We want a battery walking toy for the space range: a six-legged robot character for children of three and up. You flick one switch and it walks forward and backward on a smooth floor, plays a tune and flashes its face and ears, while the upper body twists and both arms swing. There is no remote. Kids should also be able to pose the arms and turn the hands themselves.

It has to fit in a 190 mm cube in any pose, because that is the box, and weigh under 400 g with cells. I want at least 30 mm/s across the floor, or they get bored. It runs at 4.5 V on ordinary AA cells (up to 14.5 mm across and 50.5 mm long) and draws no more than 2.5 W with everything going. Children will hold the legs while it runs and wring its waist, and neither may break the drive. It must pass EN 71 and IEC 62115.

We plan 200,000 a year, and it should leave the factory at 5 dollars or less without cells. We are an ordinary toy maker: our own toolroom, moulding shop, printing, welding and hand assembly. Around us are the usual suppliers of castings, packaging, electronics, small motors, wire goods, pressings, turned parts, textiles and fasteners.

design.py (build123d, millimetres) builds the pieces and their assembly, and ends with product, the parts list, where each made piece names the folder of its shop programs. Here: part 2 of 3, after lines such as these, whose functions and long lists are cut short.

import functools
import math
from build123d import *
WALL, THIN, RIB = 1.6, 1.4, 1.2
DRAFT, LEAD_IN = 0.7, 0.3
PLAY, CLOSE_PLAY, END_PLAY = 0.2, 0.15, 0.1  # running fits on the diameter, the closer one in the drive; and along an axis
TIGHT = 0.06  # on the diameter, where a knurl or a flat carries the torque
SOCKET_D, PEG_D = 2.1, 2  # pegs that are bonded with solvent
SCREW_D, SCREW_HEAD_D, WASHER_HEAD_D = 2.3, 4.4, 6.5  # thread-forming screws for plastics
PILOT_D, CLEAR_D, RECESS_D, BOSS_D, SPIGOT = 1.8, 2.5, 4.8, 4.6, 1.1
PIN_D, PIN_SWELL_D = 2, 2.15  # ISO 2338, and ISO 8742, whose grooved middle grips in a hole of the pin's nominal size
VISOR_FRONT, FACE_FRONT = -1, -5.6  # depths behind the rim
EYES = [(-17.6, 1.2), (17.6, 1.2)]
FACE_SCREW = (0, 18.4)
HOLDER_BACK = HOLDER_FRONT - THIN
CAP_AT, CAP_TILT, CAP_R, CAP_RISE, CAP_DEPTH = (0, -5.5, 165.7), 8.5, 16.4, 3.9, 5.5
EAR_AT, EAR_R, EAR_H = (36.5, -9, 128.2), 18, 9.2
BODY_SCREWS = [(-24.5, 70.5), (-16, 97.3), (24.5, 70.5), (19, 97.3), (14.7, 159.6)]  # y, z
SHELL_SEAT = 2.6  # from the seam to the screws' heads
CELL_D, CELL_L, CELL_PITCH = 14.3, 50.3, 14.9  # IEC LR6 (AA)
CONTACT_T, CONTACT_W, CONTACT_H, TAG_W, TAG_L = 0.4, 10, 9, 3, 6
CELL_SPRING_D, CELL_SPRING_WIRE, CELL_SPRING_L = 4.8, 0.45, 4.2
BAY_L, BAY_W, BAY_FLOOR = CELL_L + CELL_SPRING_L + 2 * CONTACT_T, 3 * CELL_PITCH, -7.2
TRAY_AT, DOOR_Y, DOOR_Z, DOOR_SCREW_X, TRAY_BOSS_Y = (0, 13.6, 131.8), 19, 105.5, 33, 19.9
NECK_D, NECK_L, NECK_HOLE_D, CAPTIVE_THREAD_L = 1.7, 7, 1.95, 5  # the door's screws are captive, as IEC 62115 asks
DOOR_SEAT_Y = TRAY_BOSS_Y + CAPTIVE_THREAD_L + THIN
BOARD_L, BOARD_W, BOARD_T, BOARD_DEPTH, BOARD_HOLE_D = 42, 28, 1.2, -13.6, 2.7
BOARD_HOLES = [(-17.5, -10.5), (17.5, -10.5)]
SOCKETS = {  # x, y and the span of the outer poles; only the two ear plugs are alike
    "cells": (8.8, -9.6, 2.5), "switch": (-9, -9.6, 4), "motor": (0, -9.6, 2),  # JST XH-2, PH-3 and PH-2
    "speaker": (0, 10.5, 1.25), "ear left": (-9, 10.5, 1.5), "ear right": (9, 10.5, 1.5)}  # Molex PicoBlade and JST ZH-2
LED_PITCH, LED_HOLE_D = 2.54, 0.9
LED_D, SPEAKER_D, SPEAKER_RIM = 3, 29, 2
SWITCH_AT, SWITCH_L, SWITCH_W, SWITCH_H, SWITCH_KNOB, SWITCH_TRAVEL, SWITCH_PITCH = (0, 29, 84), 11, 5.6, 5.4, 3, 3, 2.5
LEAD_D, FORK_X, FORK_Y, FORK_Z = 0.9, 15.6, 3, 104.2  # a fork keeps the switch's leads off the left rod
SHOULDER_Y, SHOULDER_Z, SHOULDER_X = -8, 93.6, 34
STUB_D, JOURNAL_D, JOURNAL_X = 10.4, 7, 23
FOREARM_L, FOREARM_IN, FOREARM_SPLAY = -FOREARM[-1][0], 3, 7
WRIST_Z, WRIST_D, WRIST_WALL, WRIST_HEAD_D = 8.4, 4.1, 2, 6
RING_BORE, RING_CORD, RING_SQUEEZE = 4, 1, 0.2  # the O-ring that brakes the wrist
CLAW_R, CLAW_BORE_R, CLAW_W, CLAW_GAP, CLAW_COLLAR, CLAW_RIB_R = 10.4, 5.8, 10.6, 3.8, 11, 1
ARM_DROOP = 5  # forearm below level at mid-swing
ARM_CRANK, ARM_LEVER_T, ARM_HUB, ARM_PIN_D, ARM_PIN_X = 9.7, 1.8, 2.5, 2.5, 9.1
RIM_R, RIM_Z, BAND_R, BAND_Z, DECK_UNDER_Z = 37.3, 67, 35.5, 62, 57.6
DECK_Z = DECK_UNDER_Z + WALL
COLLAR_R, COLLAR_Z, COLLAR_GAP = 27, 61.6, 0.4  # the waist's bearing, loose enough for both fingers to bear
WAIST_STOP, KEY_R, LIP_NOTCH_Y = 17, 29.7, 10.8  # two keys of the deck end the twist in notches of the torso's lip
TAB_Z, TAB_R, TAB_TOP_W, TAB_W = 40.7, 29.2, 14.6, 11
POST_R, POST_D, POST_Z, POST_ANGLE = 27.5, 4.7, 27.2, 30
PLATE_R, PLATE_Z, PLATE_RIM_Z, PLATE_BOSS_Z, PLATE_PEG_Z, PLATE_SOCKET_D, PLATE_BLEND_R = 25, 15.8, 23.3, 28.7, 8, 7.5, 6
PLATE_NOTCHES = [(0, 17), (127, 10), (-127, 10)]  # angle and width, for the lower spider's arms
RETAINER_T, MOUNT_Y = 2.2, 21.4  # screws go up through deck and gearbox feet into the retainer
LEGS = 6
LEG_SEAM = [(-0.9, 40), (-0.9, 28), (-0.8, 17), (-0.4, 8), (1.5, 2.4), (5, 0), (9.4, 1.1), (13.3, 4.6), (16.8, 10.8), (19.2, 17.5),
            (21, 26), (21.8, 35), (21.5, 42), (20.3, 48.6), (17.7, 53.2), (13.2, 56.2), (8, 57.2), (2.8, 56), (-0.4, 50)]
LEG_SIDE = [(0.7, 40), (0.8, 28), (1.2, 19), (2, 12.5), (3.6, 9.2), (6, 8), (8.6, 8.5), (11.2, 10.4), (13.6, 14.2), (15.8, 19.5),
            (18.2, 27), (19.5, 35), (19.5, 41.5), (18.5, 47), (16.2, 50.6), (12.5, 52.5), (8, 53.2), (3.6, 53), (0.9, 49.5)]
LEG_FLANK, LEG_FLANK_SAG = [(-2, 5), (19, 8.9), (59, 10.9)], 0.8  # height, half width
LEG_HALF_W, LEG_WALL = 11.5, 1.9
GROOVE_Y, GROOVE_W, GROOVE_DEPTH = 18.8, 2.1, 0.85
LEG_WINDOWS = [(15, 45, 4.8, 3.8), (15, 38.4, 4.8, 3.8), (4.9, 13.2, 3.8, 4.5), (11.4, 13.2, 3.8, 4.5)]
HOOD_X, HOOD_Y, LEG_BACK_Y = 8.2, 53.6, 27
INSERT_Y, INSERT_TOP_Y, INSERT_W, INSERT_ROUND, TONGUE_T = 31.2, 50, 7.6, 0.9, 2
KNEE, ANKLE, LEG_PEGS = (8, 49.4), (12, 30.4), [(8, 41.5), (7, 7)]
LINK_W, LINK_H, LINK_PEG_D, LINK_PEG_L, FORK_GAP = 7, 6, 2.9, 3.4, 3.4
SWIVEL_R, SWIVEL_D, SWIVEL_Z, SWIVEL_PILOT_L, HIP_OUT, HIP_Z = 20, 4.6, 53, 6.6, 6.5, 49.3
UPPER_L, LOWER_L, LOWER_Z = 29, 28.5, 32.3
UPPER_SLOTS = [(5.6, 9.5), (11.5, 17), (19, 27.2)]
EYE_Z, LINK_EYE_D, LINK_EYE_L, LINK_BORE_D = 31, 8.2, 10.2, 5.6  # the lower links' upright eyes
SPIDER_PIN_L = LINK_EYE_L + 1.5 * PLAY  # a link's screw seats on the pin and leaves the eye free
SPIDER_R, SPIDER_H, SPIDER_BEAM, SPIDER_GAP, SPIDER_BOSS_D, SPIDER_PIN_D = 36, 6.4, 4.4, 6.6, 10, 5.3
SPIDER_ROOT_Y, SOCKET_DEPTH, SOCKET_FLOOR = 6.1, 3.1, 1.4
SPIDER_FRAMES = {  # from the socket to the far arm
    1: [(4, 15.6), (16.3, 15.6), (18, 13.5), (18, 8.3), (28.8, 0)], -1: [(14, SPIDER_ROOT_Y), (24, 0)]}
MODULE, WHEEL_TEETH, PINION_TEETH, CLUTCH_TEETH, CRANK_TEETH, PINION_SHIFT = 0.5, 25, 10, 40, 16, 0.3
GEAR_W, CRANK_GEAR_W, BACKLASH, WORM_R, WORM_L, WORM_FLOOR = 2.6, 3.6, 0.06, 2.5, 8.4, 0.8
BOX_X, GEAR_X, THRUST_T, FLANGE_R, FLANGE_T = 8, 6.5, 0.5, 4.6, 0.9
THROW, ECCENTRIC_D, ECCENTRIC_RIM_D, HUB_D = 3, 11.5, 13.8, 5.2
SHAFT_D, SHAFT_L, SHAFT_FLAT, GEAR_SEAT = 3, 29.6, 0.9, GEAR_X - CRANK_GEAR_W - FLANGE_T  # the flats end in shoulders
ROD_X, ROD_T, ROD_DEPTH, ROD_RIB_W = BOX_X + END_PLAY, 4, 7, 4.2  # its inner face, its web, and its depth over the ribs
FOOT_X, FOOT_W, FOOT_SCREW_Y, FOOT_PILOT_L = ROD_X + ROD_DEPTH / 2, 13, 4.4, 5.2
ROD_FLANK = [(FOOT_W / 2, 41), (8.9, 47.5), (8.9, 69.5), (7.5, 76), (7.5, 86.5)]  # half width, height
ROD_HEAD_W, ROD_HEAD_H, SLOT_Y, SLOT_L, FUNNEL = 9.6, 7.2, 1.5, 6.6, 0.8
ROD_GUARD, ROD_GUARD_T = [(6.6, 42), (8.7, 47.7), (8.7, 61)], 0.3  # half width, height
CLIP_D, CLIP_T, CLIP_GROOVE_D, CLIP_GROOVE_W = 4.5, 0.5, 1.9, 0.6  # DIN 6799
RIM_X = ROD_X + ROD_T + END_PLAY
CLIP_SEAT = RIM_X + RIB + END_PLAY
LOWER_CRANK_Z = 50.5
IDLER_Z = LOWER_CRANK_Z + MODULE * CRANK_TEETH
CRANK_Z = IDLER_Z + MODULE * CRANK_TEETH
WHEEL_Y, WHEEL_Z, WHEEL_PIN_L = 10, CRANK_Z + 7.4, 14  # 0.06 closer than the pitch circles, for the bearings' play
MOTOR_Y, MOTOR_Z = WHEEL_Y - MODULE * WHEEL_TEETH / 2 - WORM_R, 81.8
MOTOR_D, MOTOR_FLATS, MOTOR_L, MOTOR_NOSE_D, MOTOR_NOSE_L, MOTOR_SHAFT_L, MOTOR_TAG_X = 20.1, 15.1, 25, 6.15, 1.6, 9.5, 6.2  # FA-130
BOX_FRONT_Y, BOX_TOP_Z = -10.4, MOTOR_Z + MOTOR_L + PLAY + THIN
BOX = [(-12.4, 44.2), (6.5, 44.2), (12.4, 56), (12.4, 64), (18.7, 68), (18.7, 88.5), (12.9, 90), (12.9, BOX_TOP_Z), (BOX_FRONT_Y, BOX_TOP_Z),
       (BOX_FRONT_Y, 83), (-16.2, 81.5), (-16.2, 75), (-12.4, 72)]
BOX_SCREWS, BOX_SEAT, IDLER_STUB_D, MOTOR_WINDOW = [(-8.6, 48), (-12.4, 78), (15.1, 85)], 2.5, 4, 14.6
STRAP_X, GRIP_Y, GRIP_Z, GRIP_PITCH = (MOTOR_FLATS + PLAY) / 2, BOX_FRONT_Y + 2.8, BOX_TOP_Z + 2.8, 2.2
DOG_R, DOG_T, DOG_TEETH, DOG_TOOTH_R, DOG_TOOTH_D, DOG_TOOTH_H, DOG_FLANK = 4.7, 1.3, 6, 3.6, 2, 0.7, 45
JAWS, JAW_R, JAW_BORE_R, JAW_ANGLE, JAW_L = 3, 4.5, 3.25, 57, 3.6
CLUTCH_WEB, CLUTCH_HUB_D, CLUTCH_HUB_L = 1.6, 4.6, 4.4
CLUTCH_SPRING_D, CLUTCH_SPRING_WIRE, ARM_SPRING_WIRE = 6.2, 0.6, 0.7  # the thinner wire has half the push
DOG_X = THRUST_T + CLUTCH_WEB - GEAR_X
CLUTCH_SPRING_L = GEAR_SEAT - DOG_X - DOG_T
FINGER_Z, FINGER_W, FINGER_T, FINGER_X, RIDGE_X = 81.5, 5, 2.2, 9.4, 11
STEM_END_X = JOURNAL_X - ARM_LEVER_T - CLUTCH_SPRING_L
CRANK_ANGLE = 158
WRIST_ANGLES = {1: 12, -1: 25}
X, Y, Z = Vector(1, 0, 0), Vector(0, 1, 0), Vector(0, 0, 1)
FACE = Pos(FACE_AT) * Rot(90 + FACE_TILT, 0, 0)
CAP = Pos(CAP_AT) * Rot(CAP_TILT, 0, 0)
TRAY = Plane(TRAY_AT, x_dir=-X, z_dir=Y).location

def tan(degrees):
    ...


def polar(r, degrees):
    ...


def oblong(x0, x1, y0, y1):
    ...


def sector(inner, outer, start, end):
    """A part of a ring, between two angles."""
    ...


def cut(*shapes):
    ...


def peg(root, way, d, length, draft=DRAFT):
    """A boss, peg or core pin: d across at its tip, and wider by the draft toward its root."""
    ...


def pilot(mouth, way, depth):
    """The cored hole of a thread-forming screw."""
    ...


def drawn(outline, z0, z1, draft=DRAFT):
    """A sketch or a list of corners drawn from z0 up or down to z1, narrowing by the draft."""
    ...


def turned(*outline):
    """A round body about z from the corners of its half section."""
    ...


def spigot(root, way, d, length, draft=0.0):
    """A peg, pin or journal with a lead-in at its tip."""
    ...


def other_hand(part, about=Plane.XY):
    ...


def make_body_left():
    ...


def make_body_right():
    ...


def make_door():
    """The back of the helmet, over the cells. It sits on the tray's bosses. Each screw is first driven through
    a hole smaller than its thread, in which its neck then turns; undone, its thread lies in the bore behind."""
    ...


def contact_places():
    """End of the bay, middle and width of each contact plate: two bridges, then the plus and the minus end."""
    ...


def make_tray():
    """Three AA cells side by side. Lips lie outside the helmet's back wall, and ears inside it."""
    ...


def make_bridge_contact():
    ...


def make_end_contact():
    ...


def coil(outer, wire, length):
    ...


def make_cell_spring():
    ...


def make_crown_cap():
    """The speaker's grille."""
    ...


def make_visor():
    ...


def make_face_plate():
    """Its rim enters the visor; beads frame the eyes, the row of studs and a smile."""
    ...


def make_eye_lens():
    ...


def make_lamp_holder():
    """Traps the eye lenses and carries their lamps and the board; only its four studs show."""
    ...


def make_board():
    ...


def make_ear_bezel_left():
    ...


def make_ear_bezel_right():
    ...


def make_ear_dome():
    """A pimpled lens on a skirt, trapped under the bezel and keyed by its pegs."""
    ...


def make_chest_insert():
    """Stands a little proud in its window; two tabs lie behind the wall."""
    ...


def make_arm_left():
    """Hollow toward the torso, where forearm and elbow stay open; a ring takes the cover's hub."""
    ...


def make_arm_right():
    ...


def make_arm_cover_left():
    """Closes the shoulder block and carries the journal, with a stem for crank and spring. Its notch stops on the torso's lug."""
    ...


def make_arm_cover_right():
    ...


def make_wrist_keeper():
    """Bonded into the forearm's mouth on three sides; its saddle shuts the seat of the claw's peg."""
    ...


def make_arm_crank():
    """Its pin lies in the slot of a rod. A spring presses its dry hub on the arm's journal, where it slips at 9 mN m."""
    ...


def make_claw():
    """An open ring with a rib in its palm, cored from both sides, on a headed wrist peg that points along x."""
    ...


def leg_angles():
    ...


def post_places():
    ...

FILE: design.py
@functools.cache
def tab_rooms():
    """The windows in the deck through which the mould reaches the inner faces of the six skirt tabs."""
    bowl = turned((COLLAR_R + 0.1, DECK_Z + 1), (COLLAR_R + 0.35, TAB_Z + 2.3), (TAB_R - 0.7, TAB_Z + 2.3), (BAND_R - WALL, DECK_UNDER_Z),
                  (BAND_R - WALL + 0.05, DECK_Z + 1))
    with BuildPart() as room:
        add(bowl)
        add(drawn(oblong(20, 40, -TAB_TOP_W / 2 - 0.2, TAB_TOP_W / 2 + 0.2), TAB_Z, RIM_Z, 0), mode=Mode.INTERSECT)
    return [Rot(0, 0, a + POST_ANGLE) * room.part for a in leg_angles()]


def swivel_bores():
    return [peg((*polar(SWIVEL_R, a), DECK_Z + 1), -Z, SWIVEL_D + PLAY, DECK_Z + 2 - SWIVEL_Z, 0.5) for a in leg_angles()]


def waist_key():
    """Each flank lies flat on a side of its notch at the end of the twist."""
    flank = [Vector(math.sqrt(r * r - LIP_NOTCH_Y**2), LIP_NOTCH_Y).rotate(Axis.Z, -WAIST_STOP) for r in (COLLAR_R - 0.4, KEY_R)]
    return drawn([*((p.X, p.Y) for p in flank), *((p.X, -p.Y) for p in flank[::-1])], DECK_Z, COLLAR_Z - PLAY, 0)


@functools.cache
def make_top_ring():
    """Rim, deck and skirt tabs; the deck carries the swivels, the gearbox and the waist's collar."""
    lean = 0.08
    with BuildPart() as tab:
        add(turned((COLLAR_R + 0.5, TAB_Z), (TAB_R, TAB_Z), (BAND_R - lean, DECK_UNDER_Z), (BAND_R - 1, DECK_UNDER_Z + 0.5),
                   (COLLAR_R + 0.3, DECK_UNDER_Z + 0.5)))
        with BuildSketch(Plane.YZ.offset(20)) as outline:
            Polygon((-TAB_W / 2, TAB_Z - 0.1), (TAB_W / 2, TAB_Z - 0.1), (TAB_TOP_W / 2, DECK_Z), (-TAB_TOP_W / 2, DECK_Z))
            fillet(outline.vertices().group_by(Axis.Y)[0], 1.5)
        extrude(amount=20, mode=Mode.INTERSECT)
    with BuildPart() as ring:
        add(turned((0, DECK_UNDER_Z), (BAND_R - lean, DECK_UNDER_Z), (BAND_R, BAND_Z), (RIM_R - lean, BAND_Z), (RIM_R, RIM_Z), (RIM_R - THIN, RIM_Z),
                   (RIM_R - THIN - lean, BAND_Z + THIN),
                   (BAND_R - WALL + 0.2, BAND_Z + THIN), (BAND_R - WALL + 0.1, DECK_Z), (COLLAR_R, DECK_Z), (COLLAR_R, COLLAR_Z),
                   (COLLAR_R - RIB, COLLAR_Z), (COLLAR_R - RIB, DECK_Z), (0, DECK_Z)))
        add([Rot(0, 0, a + POST_ANGLE) * tab.part for a in leg_angles()])
        add([Rot(0, 0, a) * waist_key() for a in (0, 180)])
        for x, y in post_places():
            add(spigot((x, y, DECK_UNDER_Z), -Z, POST_D, DECK_UNDER_Z - POST_Z, 0.6))
            cut(pilot((x, y, POST_Z), Z, 9))
        cut(*tab_rooms())
        add([peg((*polar(SWIVEL_R, a), DECK_UNDER_Z), -Z, SWIVEL_D + 3, DECK_UNDER_Z - SWIVEL_Z) for a in leg_angles()])
        cut(*swivel_bores())
        with BuildSketch(Plane.XY.offset(DECK_UNDER_Z)):
            RectangleRounded(SHAFT_L + 2.4, 25.4, 1)
            with GridLocations(0, 2 * MOUNT_Y, 1, 2):
                Circle(CLEAR_D / 2)
        extrude(amount=WALL, mode=Mode.SUBTRACT)
    return ring.part


@functools.cache
def make_waist_retainer():
    """Overhangs the torso's lip and clamps the gearbox's feet, through which its bosses reach."""
    with BuildPart() as ring:
        with BuildSketch():
            Circle(COLLAR_R + 2.4)
            RectangleRounded(SHAFT_L + 2.4, 38, 4, mode=Mode.SUBTRACT)
        extrude(amount=RETAINER_T)
        for s in (1, -1):
            add([peg((0, s * MOUNT_Y, RETAINER_T), Z, BOSS_D, 2.6), spigot((0, s * MOUNT_Y, 0), -Z, BOSS_D, COLLAR_Z - DECK_Z - 0.1)])
            cut(peg((0, s * MOUNT_Y, -3), Z, PILOT_D, 10, 0))
    return ring.part


def plate_notches():
    flare = (PLATE_RIM_Z + 1 - PLATE_Z - WALL) * tan(10)
    return [Rot(0, 0, a) * drawn(oblong(16, 30, -wide / 2 - flare, wide / 2 + flare), PLATE_RIM_Z + 1, PLATE_Z + WALL, 10) for a, wide in PLATE_NOTCHES]


def plate_recesses():
    return [peg((x, y, PLATE_Z - 1), Z, RECESS_D, POST_Z - THIN - PLATE_Z + 1) for x, y in post_places()]


@functools.cache
def make_lower_plate():
    """A dish with a peg under it, three sockets for the posts that blend into its rim, and notches for the lower spider."""
    floor, r, lean = PLATE_Z + WALL, PLATE_SOCKET_D / 2, 0.08
    with BuildSketch() as outline:
        Circle(PLATE_R + 0.3)
        with Locations(*post_places()):
            Circle(r - lean)
        fillet([v for v in outline.vertices() if any((Vector(v) - Vector(p)).length < r for p in post_places())], PLATE_BLEND_R)
    with BuildPart() as plate:
        add(drawn(outline.sketch, PLATE_RIM_Z, PLATE_Z, 3))
        fillet(plate.faces().sort_by(Axis.Z)[0].edges(), 2.4)
        with BuildPart(mode=Mode.SUBTRACT) as dish:
            add(peg((0, 0, PLATE_RIM_Z + 1), -Z, 2 * (PLATE_R - WALL), PLATE_RIM_Z + 1 - floor, 3))
            fillet(dish.edges().sort_by(Axis.Z)[0], 2.4 - WALL)
        cut(*plate_notches())
        add(peg((0, 0, floor), -Z, 4.4, floor - PLATE_PEG_Z))
        fillet(plate.edges().sort_by(Axis.Z)[0], 0.8)
        cut(peg((0, 0, floor), -Z, 1.9, floor - PLATE_PEG_Z - THIN))
        for x, y in post_places():
            add(Pos(x, y) * turned((0, PLATE_Z + 1.7), (r - lean, PLATE_Z + 1.7), (r, PLATE_RIM_Z), (r - lean, PLATE_BOSS_Z), (0, PLATE_BOSS_Z)))
            cut(peg((x, y, POST_Z), Z, POST_D + PLAY, 3, 0), peg((x, y, PLATE_Z), Z, CLEAR_D, 15, 0))
        cut(*plate_recesses())
    return plate.part


def spider_holes(side):
    """The socket for the rod's foot, and the recesses of its two screws on the other face."""
    near, far = -SPIDER_GAP / 2, -SPIDER_GAP / 2 - SPIDER_H
    mouth, back = (far, near) if side > 0 else (near, far)
    floor, y, x = mouth + side * SOCKET_DEPTH, (FOOT_W + CLOSE_PLAY) / 2, (ROD_DEPTH + CLOSE_PLAY) / 2
    socket = drawn(oblong(-FOOT_X - x, -FOOT_X + x, -y, y), mouth, floor, 0.5)
    recesses = [peg((-FOOT_X, s * FOOT_SCREW_Y, back), -side * Z, RECESS_D, SPIDER_H - SOCKET_DEPTH - SOCKET_FLOOR) for s in (1, -1)]
    return [socket, *(peg((-FOOT_X, s * FOOT_SCREW_Y, floor), side * Z, CLEAR_D, SOCKET_FLOOR, 0) for s in (1, -1))], recesses


def spider_hollows(side):
    """They core out the bosses, and the lump where the far arm forks."""
    back, (fork, _) = -SPIDER_GAP / 2 - SPIDER_H, SPIDER_FRAMES[side][-1]
    return [peg((fork - 1, 0, back), Z, 2, SPIDER_H - 2), *(peg((*polar(SPIDER_R, 120 * k), back), Z, 3, 2.8) for k in range(3))]


def spider(side):
    """Carries three lower links on upright pins, about whose middle it is drawn. The upper one is fitted upside down,
    and forks to let the lower one's rod through."""
    near, seat = -SPIDER_GAP / 2, -SPIDER_PIN_L / 2
    root, tips = (-FOOT_X, SPIDER_ROOT_Y), [polar(SPIDER_R, 120 * k) for k in range(3)]
    path = [tips[1], root, *SPIDER_FRAMES[side], tips[0]]
    with BuildSketch() as frame:
        for a, b in zip(path, path[1:]):
            SlotCenterPoint((Vector(a) + Vector(b)) / 2, b, SPIDER_BEAM)
        mirror(about=Plane.XZ)
        with Locations((-FOOT_X, 0)):
            RectangleRounded(ROD_DEPTH + SPIDER_BEAM, FOOT_W + SPIDER_BEAM, 2)
    with BuildPart() as carrier:
        extrude(frame.sketch.moved(Pos(0, 0, seat)), amount=near - seat, taper=DRAFT)
        cut(*(peg((x, y, near), -Z, LINK_EYE_D + 3 * PLAY, near - seat) for x, y in tips))
        with BuildSketch() as base:
            add(frame.sketch)
            for tip, start in zip(tips, ((0, 0), root, (root[0], -root[1]))):  # each arm widens to its boss
                r, along = SPIDER_BOSS_D / 2, (Vector(tip) - Vector(start)).get_signed_angle(X)
                with Locations(Pos(tip) * Rot(0, 0, along)):
                    Circle(r)
                    Polygon(polar(r, 105), (-12, 1.8), (-12, -1.8), polar(r, -105))
        add(drawn(base.sketch, seat, near - SPIDER_H))
        holes, recesses = spider_holes(side)
        cut(*holes, *recesses, *spider_hollows(side))
        for x, y in tips:
            add(spigot((x, y, seat), Z, SPIDER_PIN_D, -2 * seat, 0.5))
            cut(pilot((x, y, -seat), -Z, 8.5))
    return carrier.part


@functools.cache
def make_upper_spider():
    return spider(1)


@functools.cache
def make_lower_spider():
    return spider(-1)


# ---------------------------------------------------------------- Legs: x points outward, y up and z across

@functools.cache
def make_swivel():
    """Turns in the deck and carries the hip pin. Its origin is level with the hip."""
    seat, top = SWIVEL_Z - HIP_Z - 0.1, DECK_Z - HIP_Z + 0.1
    with BuildPart() as swivel:
        with BuildSketch():
            Polygon((-2.4, seat - 1), (-2.4, 0.4), (HIP_OUT - 1, -2.6), (HIP_OUT, 2.8), (2.4, 2.8), (2.4, seat - 1))
            with Locations((HIP_OUT, 0)):
                Circle(2.8)
                Circle(PIN_D / 2, mode=Mode.SUBTRACT)
        extrude(amount=(FORK_GAP - 2 * PLAY) / 2, both=True)
        add(Rot(-90, 0, 0) * turned((0, seat - 1.5), (3.3, seat - 1.5), (3.3, seat), (SWIVEL_D / 2, seat), (SWIVEL_D / 2, top - 0.3),
                                    (SWIVEL_D / 2 - 0.3, top), (0, top)))
        cut(peg((0, top, 0), -Y, PILOT_D, SWIVEL_PILOT_L, 0))
    return swivel.part


def link_bar(length):
    """A bar with round ends and, at the far one, the pegs that turn in the leg's halves."""
    with BuildPart() as bar:
        with BuildSketch():
            SlotCenterPoint((length / 2, 0), (length, 0), LINK_H)
        extrude(amount=LINK_W / 2, both=True)
        with BuildPart() as axle:
            with Locations((length, 0, 0)):
                Cylinder(LINK_PEG_D / 2, LINK_W + 2 * LINK_PEG_L)
            chamfer(axle.edges().filter_by(GeomType.CIRCLE), 0.3)
    return bar.part


@functools.cache
def make_upper_link():
    with BuildPart() as link:
        add(link_bar(UPPER_L))
        with BuildSketch(Plane.XZ):
            Polygon(*oblong(-4, 4, -FORK_GAP / 2, FORK_GAP / 2))
            for x0, x1 in UPPER_SLOTS:
                Polygon(*oblong(x0, x1, WALL - LINK_W / 2, LINK_W / 2 - WALL))
        extrude(amount=LINK_H, both=True, mode=Mode.SUBTRACT)
        cut(peg((0, 0, -LINK_W), Z, PIN_D + PLAY, 2 * LINK_W, 0))
    return link.part


@functools.cache
def make_lower_link():
    """A long upright eye, which steps down under the bar, keeps it level on the spider's pin."""
    top, foot = (EYE_Z - LOWER_Z + s * LINK_EYE_L / 2 for s in (1, -1))
    with BuildPart() as link:
        add(link_bar(LOWER_L))
        cut(drawn(oblong(-4, 0, -LINK_H, LINK_H), -LINK_W, LINK_W, 0))
        add([peg((0, 0, 0), s * Y, LINK_EYE_D - 2 * length * tan(DRAFT), length) for s, length in ((1, top), (-1, -foot))])
        cut(peg((0, foot, 0), Y, LINK_BORE_D, LINK_EYE_L, 0))
        cut(Rot(-90, 0, 0) * drawn(oblong(LINK_EYE_D / 2 + 0.5, LOWER_L - 2.4, WALL - LINK_W / 2, LINK_W / 2 - WALL), -LINK_H / 2 - 0.5,
                                   LINK_H / 2 - WALL))
    return link.part


@functools.cache
def leg_crown(inset=0.0):
    """The rounded front, top and toe of a leg half, so far under the skin."""
    wires = []
    for share in (0, 0.5, 1):
        blend = 0.12 * share + 0.88 * share**2
        ring = [Vector(a) + (Vector(b) - Vector(a)) * blend for a, b in zip(LEG_SEAM, LEG_SIDE)]
        inward = [Z.cross(after - before).normalized() for before, after in zip(ring[-1:] + ring, ring[1:] + ring[:1])]
        z = share * LEG_HALF_W - (1 - share) * inset / 3
        wires.append(Wire([Edge.make_spline([p + n * inset + Z * z for p, n in zip(ring, inward)], periodic=True,
                                            parameters=list(range(len(ring) + 1)))]))
    return Solid.make_loft(wires)


@functools.cache
def leg_flank(inset=0.0):
    """All that lies within the leg's flat flank, which narrows toward the toe."""
    wires = []
    for x, sag in ((-8, LEG_FLANK_SAG), (10, 0), (28, LEG_FLANK_SAG)):
        arc = [Vector(x, y, z - inset - sag) for y, z in LEG_FLANK]
        wires.append(Wire([Edge.make_spline(arc), *Wire.make_polygon([arc[-1], (x, arc[-1].Y, -2), (x, arc[0].Y, -2), arc[0]], close=False).edges()]))
    return Solid.make_loft(wires)


@functools.cache
def leg_skin(inset=0.0):
    with BuildPart() as skin:
        add(leg_crown(inset))
        add(leg_flank(inset), mode=Mode.INTERSECT)
    return skin.part


@functools.cache
def leg_openings():
    """What is cut from the seam: the open back, the step behind the hood, and the insert's window."""
    with BuildPart() as back:
        add(drawn(oblong(-6, HOOD_X - 3.4, LEG_BACK_Y, 62), -1, 13))
        add(leg_flank(LEG_WALL - 0.1), mode=Mode.INTERSECT)
    with BuildPart() as window:
        add(drawn(oblong(16.5, 26, INSERT_Y - 0.05, INSERT_TOP_Y + 0.05), -1, INSERT_W / 2 + PLAY / 2))
        fillet(window.faces().sort_by(Axis.Z)[-1].edges().filter_by(Axis.X), INSERT_ROUND)
    return [back.part, drawn(oblong(-7, HOOD_X, HOOD_Y, 63), -1.5, 13), window.part]


def leg_groove():
    low, high = GROOVE_Y - GROOVE_W / 2, GROOVE_Y + GROOVE_W / 2
    with BuildPart() as groove:
        add(Plane.YZ.location * drawn([(low, -1), (high, -1), (high + 0.2, 12), (low - 0.2, 12)], -5, 25, 0))
        cut(leg_skin(GROOVE_DEPTH))
    return groove.part


def leg_windows():
    with BuildSketch() as windows:
        for x, y, wide, high in LEG_WINDOWS:
            with Locations((x, y)):
                RectangleRounded(wide, high, 0.5)
    return drawn(windows.sketch, 12, 4.5, 0)


def leg_half(pegged):
    """Two bosses bear the links' pegs; two more join the halves, and the upper one holds the insert."""
    faces = (TONGUE_T / 2 + 0.05, 0)
    with BuildPart() as room:
        add(leg_skin(LEG_WALL))
        cut(*(peg((x, y, 12), -Z, LINK_PEG_D + 2.5, 12 - LINK_W / 2 - PLAY) for x, y in (KNEE, ANKLE)))
        cut(*(peg((x, y, 12), -Z, PEG_D + 2.3, 12 - z) for (x, y), z in zip(LEG_PEGS, faces)))
    with BuildPart() as half:
        add(leg_skin())
        cut(room.part)
        cut(leg_windows(), *(peg((x, y, 0), Z, LINK_PEG_D + PLAY, LINK_W / 2 + LINK_PEG_L + 0.8) for x, y in (KNEE, ANKLE)))
        for (x, y), z in zip(LEG_PEGS, faces):
            if pegged:
                add(spigot((x, y, z), -Z, PEG_D, 2 * z + 2.9))
            else:
                cut(peg((x, y, -1), Z, SOCKET_D, 2 * z + 4.8, 0))
        cut(*leg_openings())
        cut(leg_groove())
    return half.part


@functools.cache
def make_leg_half_a():
    return leg_half(pegged=False)


@functools.cache
def make_leg_half_b():
    return other_hand(leg_half(pegged=True))


@functools.cache
def make_leg_insert():
    """A curved strip whose tongue is threaded on the peg that joins the leg's halves."""
    low, high, (x, y) = INSERT_Y + 0.1, INSERT_TOP_Y - 0.1, LEG_PEGS[0]
    front = [(22.4, low), (22.4, y), (20.6, high)]
    with BuildPart() as insert:
        with BuildSketch():
            with BuildLine():
                outer, inner = ThreePointArc(*front), ThreePointArc(*[(u - 2.6, w) for u, w in front])
                Line(outer @ 0, inner @ 0)
                Line(outer @ 1, inner @ 1)
            make_face()
        extrude(amount=INSERT_W / 2, taper=2)
        flank = insert.faces().sort_by(Axis.Z)[-1].edges()
        fillet(flank - flank.sort_by(SortBy.LENGTH)[-2:].sort_by(Axis.X)[:1], INSERT_ROUND)
        mirror(about=Plane.XY)
        with BuildSketch():
            SlotCenterPoint(((x + 18.5) / 2, y), (x, y), 5)
            with Locations((x, y)):
                Circle((PEG_D + PLAY) / 2, mode=Mode.SUBTRACT)
        extrude(amount=TONGUE_T / 2, both=True)
    return insert.part


# ---------------------------------------------------------------- Gearbox: x points back, y up and z to the left

def gear_outline(teeth, shift=0.0):
    """Involute teeth of 20 degrees, the first along x."""
    pitch = MODULE * teeth / 2
    base, tip, root = pitch * math.cos(math.radians(20)), pitch + MODULE * (1 + shift), pitch - MODULE * (1.25 - shift)
    unrolled = lambda r: math.tan(a := math.acos(min(base / r, 1))) - a
    half = lambda r: math.degrees((math.pi / 2 + 2 * shift * tan(20) - BACKLASH / MODULE) / teeth + unrolled(pitch) - unrolled(r))
    tip -= 0.05 * (teeth <= PINION_TEETH)
    foot, step = max(base, root), 360 / teeth
    flank = (foot, (foot + tip) / 2, tip)
    edges = []
    for k in range(teeth):
        for s in (1, -1):
            edges.append(Edge.make_three_point_arc(*[polar(r, k * step + s * half(r)) for r in flank]))
            if root < foot:
                edges.append(Edge.make_line(*[polar(r, k * step + s * half(foot)) for r in (root, foot)]))
        edges.append(Edge.make_line(polar(tip, k * step - half(tip)), polar(tip, k * step + half(tip))))
        edges.append(Edge.make_line(polar(root, k * step + half(foot)), polar(root, (k + 1) * step - half(foot))))
    return Face(Wire(edges))


def pressed_bore(mouth, end):
    """D-shaped. Its flat stops on a shoulder of the crank shaft, so only its round side has a lead-in."""
    r = (SHAFT_D - TIGHT) / 2
    with BuildPart() as bore:
        add(turned((0, mouth), (r + LEAD_IN, mouth), (r, mouth + LEAD_IN), (r, end), (0, end)))
        split(bisect_by=Plane((0, SHAFT_FLAT - TIGHT / 2, 0), z_dir=-Y))
    return bore.part


def box_outline(inset=0.0):
    with BuildSketch() as outline:
        Polygon(*BOX)
        fillet(outline.vertices(), 1.9)
        if inset:
            offset(amount=-inset)
    return outline.sketch


def box_top_opening():
    return drawn(oblong(MOTOR_Y - 5.5, 20, MOTOR_Z + 18.5, 115), -1, BOX_X + PLAY)


def box_recesses():
    return [peg((y, z, BOX_X + 1), -Z, RECESS_D, BOX_X + 1 - BOX_SEAT) for y, z in BOX_SCREWS]


def lead_grips():
    """Two notches in the seam of a tab on the roof, which pinch the motor's leads."""
    return [peg((GRIP_Y - 2, GRIP_Z + s * GRIP_PITCH / 2, 0), X, LEAD_D - 0.04, 4, 0) for s in (1, -1)]


def motor_window(z0, z1):
    return drawn(oblong(MOTOR_Y - MOTOR_WINDOW / 2, MOTOR_Y + MOTOR_WINDOW / 2, MOTOR_Z, MOTOR_Z + MOTOR_L + PLAY), z0, z1, 0)

def gearbox_half(screwed):
    """The motor's flats lie in windows; a strap over each keeps it from turning."""
    inside = BOX_X - THIN
    with BuildPart() as room:
        add(drawn(box_outline(THIN), -1, inside))
        cut(drawn(oblong(-12, WHEEL_Y - 3, MOTOR_Z - RIB - 0.1, MOTOR_Z), BOX_X, 0, 0.5))
        cut(*(peg((y, z, BOX_X), -Z, RECESS_D + 2 * RIB if screwed else BOSS_D, BOX_X) for y, z in BOX_SCREWS))
        cut(*(drawn(oblong(y, y + math.copysign(3.2, y), z - 1.9, z + 1.9), BOX_X, 0) for y, z in BOX_SCREWS))
        if screwed:
            cut(peg((WHEEL_Y, WHEEL_Z, inside), -Z, PIN_D + RIB, inside - GEAR_X + THRUST_T, 45))
        else:
            cut(peg((WHEEL_Y, WHEEL_Z, BOX_X), -Z, BOSS_D, BOX_X - GEAR_W / 2 - PLAY))
            cut(spigot((0, IDLER_Z, BOX_X), -Z, IDLER_STUB_D, BOX_X - GEAR_X + CRANK_GEAR_W - 0.1))
            for z in (LOWER_CRANK_Z, CRANK_Z):  # the cranks are in step when each gear's notch faces its pointer
                tip = FLANGE_R + 0.7
                cut(drawn([(tip, z - 0.5), (tip + 3.6, z - 1.2), (tip + 3.6, z + 1.2), (tip, z + 0.5)], BOX_X, GEAR_SEAT, 0.5))
    with BuildPart() as half:
        add(drawn(box_outline(), 0, BOX_X))
        fillet(half.faces().sort_by(Axis.Z)[-1].edges(), RIB)
        for s in (1, -1):
            add(drawn(oblong(s * 11.5, s * (MOUNT_Y + 3.4), DECK_Z, COLLAR_Z), 0, 5.5, 0.5))
            cut(peg((s * MOUNT_Y, DECK_UNDER_Z, 0), Y, BOSS_D + PLAY, 6, 0))
        add(drawn(oblong(GRIP_Y - THIN / 2, GRIP_Y + THIN / 2, BOX_TOP_Z - 0.5, GRIP_Z + GRIP_PITCH + 0.6), 0, 2.8))
        cut(room.part)
        cut(box_top_opening(), motor_window(inside - 0.01, BOX_X + 1), *lead_grips())
        cut(peg((MOTOR_Y, MOTOR_Z, 0), Y, MOTOR_D + PLAY, MOTOR_L + PLAY, 0), peg((MOTOR_Y, MOTOR_Z - 2, 0), Y, MOTOR_NOSE_D + PLAY, 3, 0))
        add(drawn(oblong(MOTOR_Y - 10.5, MOTOR_Y - 1, MOTOR_Z + 19.2, MOTOR_Z + 23.5), STRAP_X, STRAP_X + RIB, 0))
        cut(*(peg((0, z, inside - 1), Z, HUB_D + CLOSE_PLAY, 4, 0) for z in (LOWER_CRANK_Z, CRANK_Z)))
        cut(peg((WHEEL_Y, WHEEL_Z, 0), Z, PIN_D + 0.05, WHEEL_PIN_L / 2 + 0.1, 0))
        for (y, z), recess in zip(BOX_SCREWS, box_recesses()):
            if screwed:
                cut(recess, peg((y, z, -1), Z, BOSS_D + PLAY, 1 + SPIGOT, 0), peg((y, z, 0), Z, CLEAR_D, 4, 0))
            else:
                add(spigot((y, z, 0), -Z, BOSS_D, SPIGOT))
                cut(pilot((y, z, -SPIGOT), Z, 7.5))
    return half.part


@functools.cache
def make_gearbox_left():
    return gearbox_half(screwed=False)


@functools.cache
def make_gearbox_right():
    return other_hand(gearbox_half(screwed=True))


def worm_bore(beyond=1.0):
    r, top = (PIN_D - TIGHT) / 2, WORM_L + beyond
    return turned((0, WORM_FLOOR), (r, WORM_FLOOR), (r, WORM_L - LEAD_IN), (r + LEAD_IN, WORM_L), (r + LEAD_IN, top), (0, top))


@functools.cache
def make_worm():
    """One start, right-handed; pressed on the motor's knurled shaft until that meets the floor of its bore."""
    lead, tip, root = math.pi * MODULE, WORM_R + MODULE, WORM_R - 1.25 * MODULE
    gap = lambda r: lead / 4 + BACKLASH / 2 + (r - WORM_R) * tan(20)
    section = Face(Wire.make_polygon([(root, 0, -gap(root)), (tip + 0.1, 0, -gap(tip + 0.1)), (tip + 0.1, 0, gap(tip + 0.1)), (root, 0, gap(root))]))
    turn = Solid.sweep(section, Wire([Edge.make_helix(lead, lead, WORM_R)]), is_frenet=True)
    with BuildPart() as worm:
        add(Rot(0, 0, 100) * peg((0, 0, 0), Z, 2 * tip, WORM_L, 0))
        for k in range(-1, math.ceil(WORM_L / lead) + 1):
            add(Pos(0, 0, k * lead) * turn, mode=Mode.SUBTRACT, clean=False)
        add(worm_bore(), mode=Mode.SUBTRACT, clean=False)
    return worm.part


@functools.cache
def make_worm_wheel():
    with BuildPart() as wheel:
        add([drawn(gear_outline(WHEEL_TEETH), -GEAR_W / 2, GEAR_W / 2, 0),
             drawn(gear_outline(PINION_TEETH, PINION_SHIFT), -GEAR_W / 2, END_PLAY + THRUST_T - GEAR_X, 0)])
        cut(peg((0, 0, -BOX_X), Z, PIN_D + PLAY / 2, 2 * BOX_X, 0))
    return wheel.part


def dog_teeth(z, grow=0.0):
    """Greased cones that ride out of their dimples at 35 mN m, when the legs are held fast."""
    root = DOG_TOOTH_D / 2 + grow
    return [Solid.make_cone(root, root - DOG_TOOTH_H * tan(DOG_FLANK), DOG_TOOTH_H + grow,
                            Plane((*polar(DOG_TOOTH_R, 360 / DOG_TEETH * k), z), z_dir=-Z)) for k in range(DOG_TEETH)]


def clutch_jaws():
    """The dog slides in the crank gear's jaws, outside the spring, where their friction is a small part of the cones' push."""
    with BuildPart() as jaw:
        add(drawn(sector(JAW_BORE_R, JAW_R, -JAW_ANGLE / 2, JAW_ANGLE / 2), 0, JAW_L, 0.5))
        chamfer(jaw.faces().sort_by(Axis.Z)[-1].edges().sort_by(SortBy.LENGTH)[:2], LEAD_IN)
    return [Rot(0, 0, 360 / JAWS * k) * jaw.part for k in range(JAWS)]


@functools.cache
def make_clutch_gear():
    """Runs on the round middle of the upper shaft, and drives it through the dog, which slides on its hub."""
    floor = THRUST_T + CLUTCH_WEB
    with BuildPart() as gear:
        add(drawn(gear_outline(CLUTCH_TEETH, -PINION_SHIFT), THRUST_T, THRUST_T + GEAR_W, 0))
        cut(peg((0, 0, floor), Z, 16, GEAR_W, 0))
        add([peg((0, 0, 0), Z, 6, THRUST_T, 0), spigot((0, 0, floor), Z, CLUTCH_HUB_D, CLUTCH_HUB_L - floor)])
        cut(peg((0, 0, -1), Z, SHAFT_D + PLAY / 2, CLUTCH_HUB_L + 2, 0), *dog_teeth(floor, 0.02))
    return gear.part


@functools.cache
def make_clutch_dog():
    with BuildPart() as dog:
        add([peg((0, 0, 0), Z, 2 * DOG_R, DOG_T, 0), *dog_teeth(0), *(Pos(0, 0, DOG_T) * jaw for jaw in clutch_jaws())])
        cut(peg((0, 0, 0), Z, CLUTCH_HUB_D + PLAY, DOG_T, 0))
    return dog.part


def make_clutch_spring():
    return coil(CLUTCH_SPRING_D, CLUTCH_SPRING_WIRE, CLUTCH_SPRING_L)


def make_arm_spring():
    return coil(CLUTCH_SPRING_D, ARM_SPRING_WIRE, CLUTCH_SPRING_L)


@functools.cache
def make_crank_gear():
    """Its flange keeps the idler on its stub, and has a timing notch on the side of the throw."""
    with BuildPart() as gear:
        add([drawn(gear_outline(CRANK_TEETH), 0, CRANK_GEAR_W, 0), peg((0, 0, 0), -Z, 2 * FLANGE_R, FLANGE_T, 0)])
        cut(drawn([(FLANGE_R - 1, 0), (FLANGE_R + 0.2, -1), (FLANGE_R + 0.2, 1)], -FLANGE_T, 0, 0))
        add([Pos(0, 0, -FLANGE_T) * Rot(0, 180, 0) * jaw for jaw in clutch_jaws()])
        cut(pressed_bore(-FLANGE_T, CRANK_GEAR_W))
    return gear.part


@functools.cache
def make_idler():
    with BuildPart() as gear:
        add(drawn(gear_outline(CRANK_TEETH), 0, CRANK_GEAR_W - 0.1, 0))
        cut(peg((0, 0, -1), Z, IDLER_STUB_D + PLAY, CRANK_GEAR_W + 2, 0))
    return gear.part


@functools.cache
def make_crank_shaft():
    """Round bar with a lead-in, a groove for an E-clip and a flat at each end; gear and eccentric are pressed up to the flats' shoulders."""
    end, r, groove = SHAFT_L / 2, SHAFT_D / 2, CLIP_GROOVE_D / 2
    with BuildPart() as shaft:
        add(turned((0, 0), (r, 0), (r, CLIP_SEAT), (groove, CLIP_SEAT), (groove, CLIP_SEAT + CLIP_GROOVE_W), (r, CLIP_SEAT + CLIP_GROOVE_W),
                   (r, end - LEAD_IN), (r - LEAD_IN, end), (0, end)))
        mirror(about=Plane.XY)
        cut(*(drawn(oblong(-r, r, SHAFT_FLAT, r + 1), z0, z1, 0) for z0, z1 in ((GEAR_SEAT, end), (-GEAR_X, -end))))
    return shaft.part


@functools.cache
def make_eccentric():
    """Journal, eccentric and the rim that keeps the rod on; z is measured from the gearbox's middle.
    Its flat lies square to the throw, so that the two on a shaft can only go on half a turn apart."""
    inner = BOX_X + CLOSE_PLAY
    with BuildPart() as eccentric:
        add([spigot((0, 0, inner), -Z, HUB_D, inner - GEAR_X), spigot((THROW, 0, RIM_X), -Z, ECCENTRIC_D, RIM_X - inner, DRAFT),
             peg((THROW, 0, RIM_X), Z, ECCENTRIC_RIM_D, RIB, 0)])
        with BuildSketch() as pocket:
            with Locations((THROW, 0)):
                Circle(ECCENTRIC_D / 2 - THIN)
            Circle(HUB_D / 2 + 0.4, mode=Mode.SUBTRACT)
            fillet(pocket.vertices(), 0.6)
        cut(drawn(pocket.sketch, RIM_X + RIB + 0.1, inner + THIN), pressed_bore(GEAR_X, RIM_X + RIB))
    return eccentric.part


def foot_z(side):
    """The end of a rod, in its spider's socket. The left spider lies over the lower links, the right one under them."""
    return EYE_Z + side * SPIDER_GAP / 2 + (side > 0) * SPIDER_H - SOCKET_DEPTH


def rod_pilots(side):
    return [peg((s * FOOT_SCREW_Y, foot_z(side), FOOT_X), Y, PILOT_D, FOOT_PILOT_L, 0) for s in (1, -1)]


def finger_window():
    """Its sides are bevelled to a ridge each, between which a finger of the torso swings."""
    neck, faces = FINGER_W / 2 + PLAY, (ROD_X, RIDGE_X, ROD_X + ROD_T)
    with BuildPart() as window:
        for z in faces:
            with BuildSketch(Plane.XY.offset(z)), Locations((0, FINGER_Z)):
                Rectangle(2 * (neck + abs(z - RIDGE_X) * tan(20)), 2 * (THROW + FINGER_T / 2 + 2 * PLAY + abs(z - RIDGE_X) * tan(2)))
        loft(ruled=True)
    return window.part


def pin_slot():
    """A funnel leads the pointed pin of the arm's crank in, as the body is closed."""
    mouth = ROD_X + ROD_T
    with BuildPart() as slot:
        for z, grow in ((ROD_X, 0), (mouth - FUNNEL, 0.03), (mouth, FUNNEL)):
            with BuildSketch(Plane.XY.offset(z)), Locations((SLOT_Y, SHOULDER_Z)):
                SlotOverall(SLOT_L + grow, ARM_PIN_D + CLOSE_PLAY + 2 * grow)
        loft(ruled=True)
    return slot.part


def rod(side):
    """Rides on two eccentrics, so that it goes round without turning. A channel, to bear the moment of a tripod on its foot."""
    flank = [(FOOT_W / 2, foot_z(side) - 1), *ROD_FLANK]
    back, front, low, top = SLOT_Y + ROD_HEAD_W / 2, SLOT_Y - ROD_HEAD_W / 2, SHOULDER_Z - ROD_HEAD_H / 2, SHOULDER_Z + ROD_HEAD_H / 2
    with BuildSketch() as channel:
        with Locations((0, IDLER_Z)):
            SlotCenterToCenter(CRANK_Z - LOWER_CRANK_Z, ECCENTRIC_RIM_D + 0.5, rotation=90)
        Polygon(*oblong(ROD_RIB_W - FOOT_W / 2, FOOT_W / 2 - ROD_RIB_W, 0, ROD_GUARD[0][1]))  # leaves a wall under the guarded eccentric
        Polygon(*oblong(-FOOT_W, FOOT_W, CRANK_Z + 2, top + 1))
    with BuildPart() as link:
        with BuildSketch(Plane.XY.offset(ROD_X)) as outline:
            Polygon(*flank, (back, low), (back, top), (front, top), (front, low), *[(-y, z) for y, z in flank[::-1]])
            fillet([v for v in outline.vertices() if v.Y > foot_z(side)], 2)
        extrude(amount=ROD_DEPTH)
        draft(link.faces().filter_by(Plane.XY, reverse=True), Plane.XY.offset(ROD_X), 0.5)
        cut(drawn(channel.sketch, ROD_X + ROD_DEPTH, ROD_X + ROD_T, 1))
        split(bisect_by=Plane((0, foot_z(side), 0), z_dir=Y))
        cut(*(peg((0, z, RIM_X), -Z, ECCENTRIC_D + CLOSE_PLAY, RIM_X - ROD_X) for z in (LOWER_CRANK_Z, CRANK_Z)))
        cut(finger_window(), pin_slot(), *rod_pilots(side))
    return link.part


@functools.cache
def make_rod_left():
    return rod(1)


@functools.cache
def make_rod_right():
    return other_hand(rod(-1))


@functools.cache
def make_rod_guard():
    """A sheet on the rod's ribs, which keeps hair from the end of the lower crank."""
    with BuildPart() as guard:
        with BuildSketch():
            Polygon(*ROD_GUARD, *[(-y, z) for y, z in ROD_GUARD[::-1]])
        extrude(amount=ROD_GUARD_T / 2, both=True)
    return guard.part


# ---------------------------------------------------------------- Bought parts

@functools.cache
def make_screw(length, washer=False):
    r, head = SCREW_D / 2, SCREW_HEAD_D / 2
    brim = [(WASHER_HEAD_D / 2, 0), (WASHER_HEAD_D / 2, 0.5), (head, 0.5)] if washer else [(head, 0)]
    with BuildPart() as screw:
        add(turned((0, -length), (0.25, -length), (r, 1.84 - length), (r, 0), *brim, (head, 1.1), (1.45, 1.9), (0, 1.9)))
        with BuildSketch(Plane.XY.offset(0.9)):
            Rectangle(2.2, 0.5)
            Rectangle(0.5, 2.2)
        extrude(amount=1, mode=Mode.SUBTRACT)
    return screw.part


def make_captive_screw():
    with BuildPart() as screw:
        add(make_screw(NECK_L + CAPTIVE_THREAD_L))
        cut(turned((NECK_D / 2, 0), (SCREW_D, 0), (SCREW_D, -NECK_L), (NECK_D / 2, -NECK_L)))
    return screw.part


@functools.cache
def make_pin(length):
    r = PIN_D / 2
    return turned((0, 0), (r - 0.2, 0), (r, 0.2), (r, length - 0.2), (r - 0.2, length), (0, length))


def make_grooved_pin(length):
    r, swell, end, third = PIN_D / 2, PIN_SWELL_D / 2, length / 2, length / 6
    half = [(0, end), (r - 0.2, end), (r, end - 0.2), (r, third), (swell, third - 0.4)]
    return turned(*half, *[(x, -z) for x, z in half[::-1]])


def make_e_clip():
    with BuildPart() as clip:
        with BuildSketch():
            Circle(CLIP_D / 2)
            Circle(CLIP_GROOVE_D / 2, mode=Mode.SUBTRACT)
            Polygon(*oblong(0, CLIP_D, -0.9, 0.9), mode=Mode.SUBTRACT)
        extrude(amount=CLIP_T)
    return clip.part


def make_o_ring():
    with BuildPart() as ring:
        Torus((RING_BORE + RING_CORD) / 2, RING_CORD / 2)
    return ring.part


def make_motor():
    with BuildPart() as can:
        with BuildSketch():
            Circle(MOTOR_D / 2)
            Rectangle(MOTOR_FLATS, MOTOR_D, mode=Mode.INTERSECT)
        extrude(amount=MOTOR_L)
        add([peg((0, 0, 0), -Z, MOTOR_NOSE_D, MOTOR_NOSE_L, 0), peg((0, 0, MOTOR_L), Z, 10, 2, 0)])
        add([drawn(oblong(s * MOTOR_TAG_X - 0.15, s * MOTOR_TAG_X + 0.15, -1, 1), MOTOR_L, MOTOR_L + 2.5, 0) for s in (1, -1)])
        cut(peg((0, 0, -MOTOR_NOSE_L), Z, PIN_D + 0.05, MOTOR_NOSE_L + MOTOR_L, 0))
    return can.part


def make_motor_shaft():
    return peg((0, 0, -MOTOR_SHAFT_L), Z, PIN_D, MOTOR_SHAFT_L + MOTOR_L - 0.1, 0)


def make_cell():
    r = CELL_D / 2
    return turned((0, 0), (r - 0.4, 0), (r, 0.5), (r, CELL_L - 1.7), (r - 0.4, CELL_L - 1.2), (2.55, CELL_L - 1.2), (2.55, CELL_L), (0, CELL_L))


def make_led():
    with BuildPart() as lamp:
        add(peg((0, 0, 1), Z, LED_D, 4.16, 0))
        fillet(lamp.edges().sort_by(Axis.Z)[-1], LED_D / 2 - 0.05)
        add(peg((0, 0, 0), Z, 3.8, 1, 0))
        with BuildSketch(), GridLocations(LED_PITCH, 0, 2, 1):
            Rectangle(0.5, 0.5)
        extrude(amount=-4)
    return lamp.part


def make_speaker():
    r = SPEAKER_D / 2
    return turned((0, -4.5), (6.5, -4.5), (6.5, -2), (r - 4, -1.6), (r - 3, 0), (r, 0), (r, SPEAKER_RIM), (r - 1.5, SPEAKER_RIM), (4, 0.4), (0, 1))


def make_switch():
    with BuildPart() as case:
        Box(SWITCH_L, SWITCH_W, SWITCH_H, align=(Align.CENTER, Align.CENTER, Align.MAX))
        with BuildSketch(Plane.XY.offset(-SWITCH_H)), GridLocations(SWITCH_PITCH, 0, 3, 1):
            Rectangle(0.4, 1.2)
        extrude(amount=-2)
        with Locations((0, 0, -2)):
            Box(SWITCH_KNOB + SWITCH_TRAVEL, SWITCH_KNOB + 0.1, 4.2, mode=Mode.SUBTRACT)
    return case.part


def make_switch_knob():
    with BuildPart() as knob:
        with BuildSketch(Plane.XY.offset(-4.05)):
            Rectangle(SWITCH_KNOB, SWITCH_KNOB)
        extrude(amount=9)
    return knob.part


# ---------------------------------------------------------------- The mechanism's pose

def rod_shift(side):
    """Where the eccentrics have carried the left (1) or the right (-1) rod."""
    return Vector(0, *polar(THROW, CRANK_ANGLE)) * side


def leg_side(k):
    """Every second leg belongs to the left rod."""
    return 1 if k % 2 else -1


def leg_places(k):
    """The places of swivel, upper link, leg shell and lower link of one leg."""
    axis = Vector(*polar(SWIVEL_R, leg_angles()[k]))
    pin = Vector(*polar(SPIDER_R, leg_angles()[k]), LOWER_Z) + rod_shift(leg_side(k))
    out = Vector(pin.X, pin.Y) - axis
    plane = Plane(axis, x_dir=out, z_dir=out.cross(Z)).location
    hip, ankle, shin = Vector(HIP_OUT, HIP_Z), Vector(out.length + LOWER_L, pin.Z), Vector(KNEE) - Vector(ANKLE)
    angle = lambda v: math.degrees(math.atan2(v.Y, v.X))
    span = (ankle - hip).length
    rise = angle(ankle - hip) + math.degrees(math.acos((UPPER_L**2 + span**2 - shin.length**2) / (2 * UPPER_L * span)))
    knee = hip + Vector(polar(UPPER_L, rise))
    shell = Pos(ankle) * Rot(0, 0, angle(knee - ankle) - angle(shin)) * Pos(-Vector(ANKLE))
    return plane * Pos(0, HIP_Z), plane * Pos(hip) * Rot(0, 0, rise), plane * shell, plane * Pos(out.length, pin.Z)


def meshed(angle, teeth, other_teeth, toward):
    """The angle of the gear that lies in that direction from one at this angle."""
    return toward + 180 + 180 / other_teeth - (angle - toward) * teeth / other_teeth


def facing(point, way):
    return Plane(point, z_dir=way).location


def at(place, *point):
    return (place * Pos(*point)).position


def way(place, direction):
    return at(place, direction) - place.position


if __name__ == "__main__":
    SIDES = (1, -1)
    ACROSS = Plane.YZ.location
    TWIST = math.degrees(math.atan2(rod_shift(1).Y, RIDGE_X))
    UPPER = Rot(0, 0, TWIST)
    face, crown, bay = UPPER * FACE, UPPER * CAP, UPPER * TRAY
    board = face * Pos(0, 0, BOARD_DEPTH) * Rot(0, 180, 0)
    switch = UPPER * Plane(SWITCH_AT, x_dir=-X, z_dir=Y).location
    ear = {s: UPPER * Pos(s * EAR_AT[0], *EAR_AT[1:]) * ACROSS for s in SIDES}
    flip = {1: Location(), -1: Rot(180, 0, 0)}
    swing = {s: math.degrees(math.asin(rod_shift(s).Z / ARM_CRANK)) for s in SIDES}
    shoulder = {s: UPPER * Pos(0, SHOULDER_Y, SHOULDER_Z) * ACROSS * Rot(0, 0, swing[s]) for s in SIDES}
    arm = {s: shoulder[s] * Pos(0, 0, s * SHOULDER_X) * Rot(0, 0, ARM_DROOP) for s in SIDES}
    claw = {s: arm[s] * Pos(0.02 - FOREARM_L - CLAW_COLLAR, 0, s * WRIST_Z) * Rot(WRIST_ANGLES[s], 0, 0) for s in SIDES}
    arm_crank = {s: shoulder[s] * flip[s] * Pos(0, 0, JOURNAL_X) for s in SIDES}
    crank, lower_crank = (ACROSS * Pos(0, z) * Rot(0, 0, CRANK_ANGLE) for z in (CRANK_Z, LOWER_CRANK_Z))
    idler = ACROSS * Pos(0, IDLER_Z) * Rot(0, 0, meshed(CRANK_ANGLE, CRANK_TEETH, CRANK_TEETH, -90))
    wheel_angle = meshed(CRANK_ANGLE, CLUTCH_TEETH, PINION_TEETH, math.degrees(math.atan2(WHEEL_Z - CRANK_Z, WHEEL_Y)))
    wheel = ACROSS * Pos(WHEEL_Y, WHEEL_Z) * Rot(0, 0, wheel_angle)
    motor = Pos(0, MOTOR_Y, MOTOR_Z)
    worm_z = MOTOR_Z - MOTOR_SHAFT_L - WORM_FLOOR
    worm_angle = 90 - 360 * (WHEEL_Z - worm_z) / (math.pi * MODULE) + (wheel_angle - 180) * WHEEL_TEETH
    spiders = {s: Pos(rod_shift(s) + Z * EYE_Z) * Rot(0, 90 + 90 * s, 0) for s in SIDES}
    pin_tip = {s: EYE_Z - LOWER_Z - s * SPIDER_PIN_L / 2 for s in SIDES}
    swivels, uppers, shells, lowers = zip(*(leg_places(k) for k in range(LEGS)))
    cells = [bay * Pos(0, k * CELL_PITCH) * Rot(0, 90 * s, 0) * Pos(0, 0, CONTACT_T - BAY_L / 2) for k, s in ((-1, 1), (0, -1), (1, 1))]
    contacts = [bay * Plane((s * BAY_L / 2, y, 0), x_dir=-s * Y, z_dir=-s * X).location for s, y, _ in contact_places()]
    shaft_ends = [place * Rot(0, turn, 0) for place in (crank, lower_crank) for turn in (0, 180)]
    stem_end = {s: shoulder[s] * flip[s] * Pos(0, 0, STEM_END_X) for s in SIDES}
    screw, short_screw, washer_screw, led = make_screw(8), make_screw(6), make_screw(6, washer=True), make_led()
    arm_spring, e_clip, hip_pin, o_ring = make_arm_spring(), make_e_clip(), make_grooved_pin(8), make_o_ring()

    assembly = Compound(children=[
        Location() * make_top_ring(),  # Top ring-1
        Location() * make_lower_plate(),  # Lower plate-1
        *[facing((x, y, POST_Z - THIN), -Z) * screw for x, y in post_places()],  # Plate screw
        Pos(0, 0, COLLAR_Z) * make_waist_retainer(),  # Waist retainer-1
        *[facing((0, s * MOUNT_Y, DECK_UNDER_Z), -Z) * screw for s in SIDES],  # Retainer screw
        ACROSS * make_gearbox_left(),  # Gearbox left-1
        ACROSS * make_gearbox_right(),  # Gearbox right-1
        *[facing((-BOX_SEAT, y, z), -X) * screw for y, z in BOX_SCREWS],  # Gearbox screw
        motor * make_motor(),  # Motor-1
        motor * make_motor_shaft(),  # Motor shaft-1
        Pos(0, MOTOR_Y, worm_z) * Rot(0, 0, worm_angle) * make_worm(),  # Worm-1
        wheel * make_worm_wheel(),  # Worm wheel-1
        wheel * Pos(0, 0, -WHEEL_PIN_L / 2) * make_pin(WHEEL_PIN_L),  # Wheel pin-1
        crank * Pos(0, 0, -GEAR_X) * make_clutch_gear(),  # Clutch gear-1
        crank * Pos(0, 0, DOG_X) * make_clutch_dog(),  # Clutch dog-1
        crank * Pos(0, 0, DOG_X + DOG_T) * make_clutch_spring(),  # Clutch spring-1
        *[place * arm_spring for place in stem_end.values()],  # Arm spring
        *[place * make_crank_shaft() for place in (crank, lower_crank)],  # Crank shaft
        *[place * Pos(0, 0, GEAR_X - CRANK_GEAR_W) * make_crank_gear() for place in (crank, lower_crank)],  # Crank gear
        idler * Pos(0, 0, GEAR_X - CRANK_GEAR_W + 0.1) * make_idler(),  # Idler-1
        *[place * make_eccentric() for place in shaft_ends],  # Eccentric
        *[place * Pos(0, 0, CLIP_SEAT + 0.05) * e_clip for place in shaft_ends],  # E-clip
        Pos(rod_shift(1)) * ACROSS * make_rod_left(),  # Rod left-1
        Pos(rod_shift(-1)) * ACROSS * make_rod_right(),  # Rod right-1
        *[Pos(rod_shift(s) + X * (s * (ROD_X + ROD_DEPTH + ROD_GUARD_T / 2))) * ACROSS * make_rod_guard() for s in SIDES],  # Rod guard
        spiders[1] * make_upper_spider(),  # Upper spider-1
        spiders[-1] * make_lower_spider(),  # Lower spider-1
        *[facing(rod_shift(s) + (s * FOOT_X, t * FOOT_SCREW_Y, foot_z(s) - SOCKET_FLOOR), -Z) * short_screw for s in SIDES for t in SIDES],  # Spider screw
        *[place * make_swivel() for place in swivels],  # Swivel
        *[Pos(*polar(SWIVEL_R, a), DECK_Z + 0.1) * washer_screw for a in leg_angles()],  # Swivel screw
        *[place * make_upper_link() for place in uppers],  # Upper link
        *[place * Pos(HIP_OUT, 0) * hip_pin for place in swivels],  # Hip pin
        *[place * make_lower_link() for place in lowers],  # Lower link
        *[place * facing((0, pin_tip[leg_side(k)], 0), -leg_side(k) * Y) * washer_screw for k, place in enumerate(lowers)],  # Link screw
        *[place * make_leg_half_a() for place in shells],  # Leg half A
        *[place * make_leg_half_b() for place in shells],  # Leg half B
        *[place * make_leg_insert() for place in shells],  # Leg insert
        UPPER * make_body_left(),  # Body left-1
        UPPER * make_body_right(),  # Body right-1
        *[UPPER * facing((-SHELL_SEAT, y, z), -X) * screw for y, z in BODY_SCREWS],  # Body screw
        UPPER * make_chest_insert(),  # Chest insert-1
        face * make_visor(),  # Visor-1
        face * make_face_plate(),  # Face plate-1
        face * Pos(*EYES[0]) * make_eye_lens(),  # Red lens-1
        face * Pos(*EYES[1]) * make_eye_lens(),  # Blue lens-1
        face * make_lamp_holder(),  # Lamp holder-1
        face * Pos(*FACE_SCREW, FACE_FRONT) * screw,  # Face screw-1
        face * Pos(*EYES[0], HOLDER_BACK - 1.6) * led,  # Red LED-1
        face * Pos(*EYES[1], HOLDER_BACK - 1.6) * led,  # Blue LED-1
        board * make_board(),  # Board-1
        *[board * Pos(x, y, BOARD_T) * short_screw for x, y in BOARD_HOLES],  # Board screw
        crown * make_crown_cap(),  # Crown cap-1
        crown * Pos(0, 0, -CAP_DEPTH) * make_speaker(),  # Speaker-1
        ear[1] * make_ear_bezel_left(),  # Ear bezel left-1
        ear[-1] * make_ear_bezel_right(),  # Ear bezel right-1
        *[ear[s] * flip[s] * make_ear_dome() for s in SIDES],  # Ear dome
        *[ear[s] * flip[s] * Pos(0, 0, -WALL - 1) * led for s in SIDES],  # Ear LED
        bay * make_tray(),  # Cell tray-1
        *[place * make_bridge_contact() for place in contacts[:2]],  # Bridge contact
        *[place * make_end_contact() for place in contacts[2:]],  # End contact
        *[place * make_cell_spring() for place in cells],  # Cell spring
        *[place * Pos(0, 0, CELL_SPRING_L) * make_cell() for place in cells],  # Cell
        UPPER * make_door(),  # Cell door-1
        *[UPPER * facing((s * DOOR_SCREW_X, DOOR_SEAT_Y, TRAY_AT[2]), Y) * make_captive_screw() for s in SIDES],  # Door screw
        switch * make_switch(),  # Switch-1
        switch * Pos(-SWITCH_TRAVEL / 2, 0) * make_switch_knob(),  # Switch knob-1
        arm[1] * make_arm_left(),  # Arm left-1
        arm[-1] * make_arm_right(),  # Arm right-1
        arm[1] * make_arm_cover_left(),  # Arm cover left-1
        arm[-1] * make_arm_cover_right(),  # Arm cover right-1
        *[arm[s] * flip[s] * make_wrist_keeper() for s in SIDES],  # Wrist keeper
        *[arm_crank[s] * make_arm_crank() for s in SIDES],  # Arm crank
        *[stem_end[s] * Rot(180, 0, 0) * washer_screw for s in SIDES],  # Arm screw
        *[claw[s] * make_claw() for s in SIDES],  # Claw
        *[claw[s] * Pos(CLAW_COLLAR + WRIST_WALL + 0.1 + (RING_CORD - RING_SQUEEZE) / 2, 0) * Rot(0, 90, 0) * o_ring for s in SIDES],  # Wrist ring
    ])

    def copies(name, count):
        return [f"{name}-{k + 1}" for k in range(count)]

    def made(material, finish, *names, **more):
        return {name: {"folder": name.lower().replace(" ", "_"), "material": material, "finish": finish, **more} for name in names}

    def bought(what, *names, **more):
        return {name: {"bought": what, **more} for name in names}

    def hinge(name, on, place, point=(0, 0, 0), axis=Z, **more):
        return {"name": name, "type": "hinge", "on": on, "moves": name, "at": at(place, *point), "axis": way(place, axis), **more}

    def put(names, come_from=Z, travel=30):
        return {"put": [names] if isinstance(names, str) else names, "from": come_from, "travel": travel}

    def lead(socket, pole, bends, *ends, ends_on="torso"):
        """A stranded lead of 28 AWG from one pole of a socket on the board, through bends in the upper body, to a terminal."""
        x, y, span = SOCKETS[socket]
        plug = [at(board, x + pole * span / 2, y, BOARD_T + z) for z in (0, 4, 9)]
        through = [["torso", p] for p in plug + [at(UPPER, p) for p in bends]] + [[ends_on, p] for p in ends]
        return {"d": LEAD_D, "finish": "red plastic" if pole < 0 else "black plastic", "through": through}

    legs = range(1, LEGS + 1)
    hand = {1: "left", -1: "right"}
    number = {1: 1, -1: 2}
    level = {1: "Upper", -1: "Lower"}
    spider_screws = {s: [f"Spider screw-{2 * number[s] - k}" for k in (1, 0)] for s in SIDES}
    waist_range = [end - TWIST for end in (-WAIST_STOP, WAIST_STOP)]
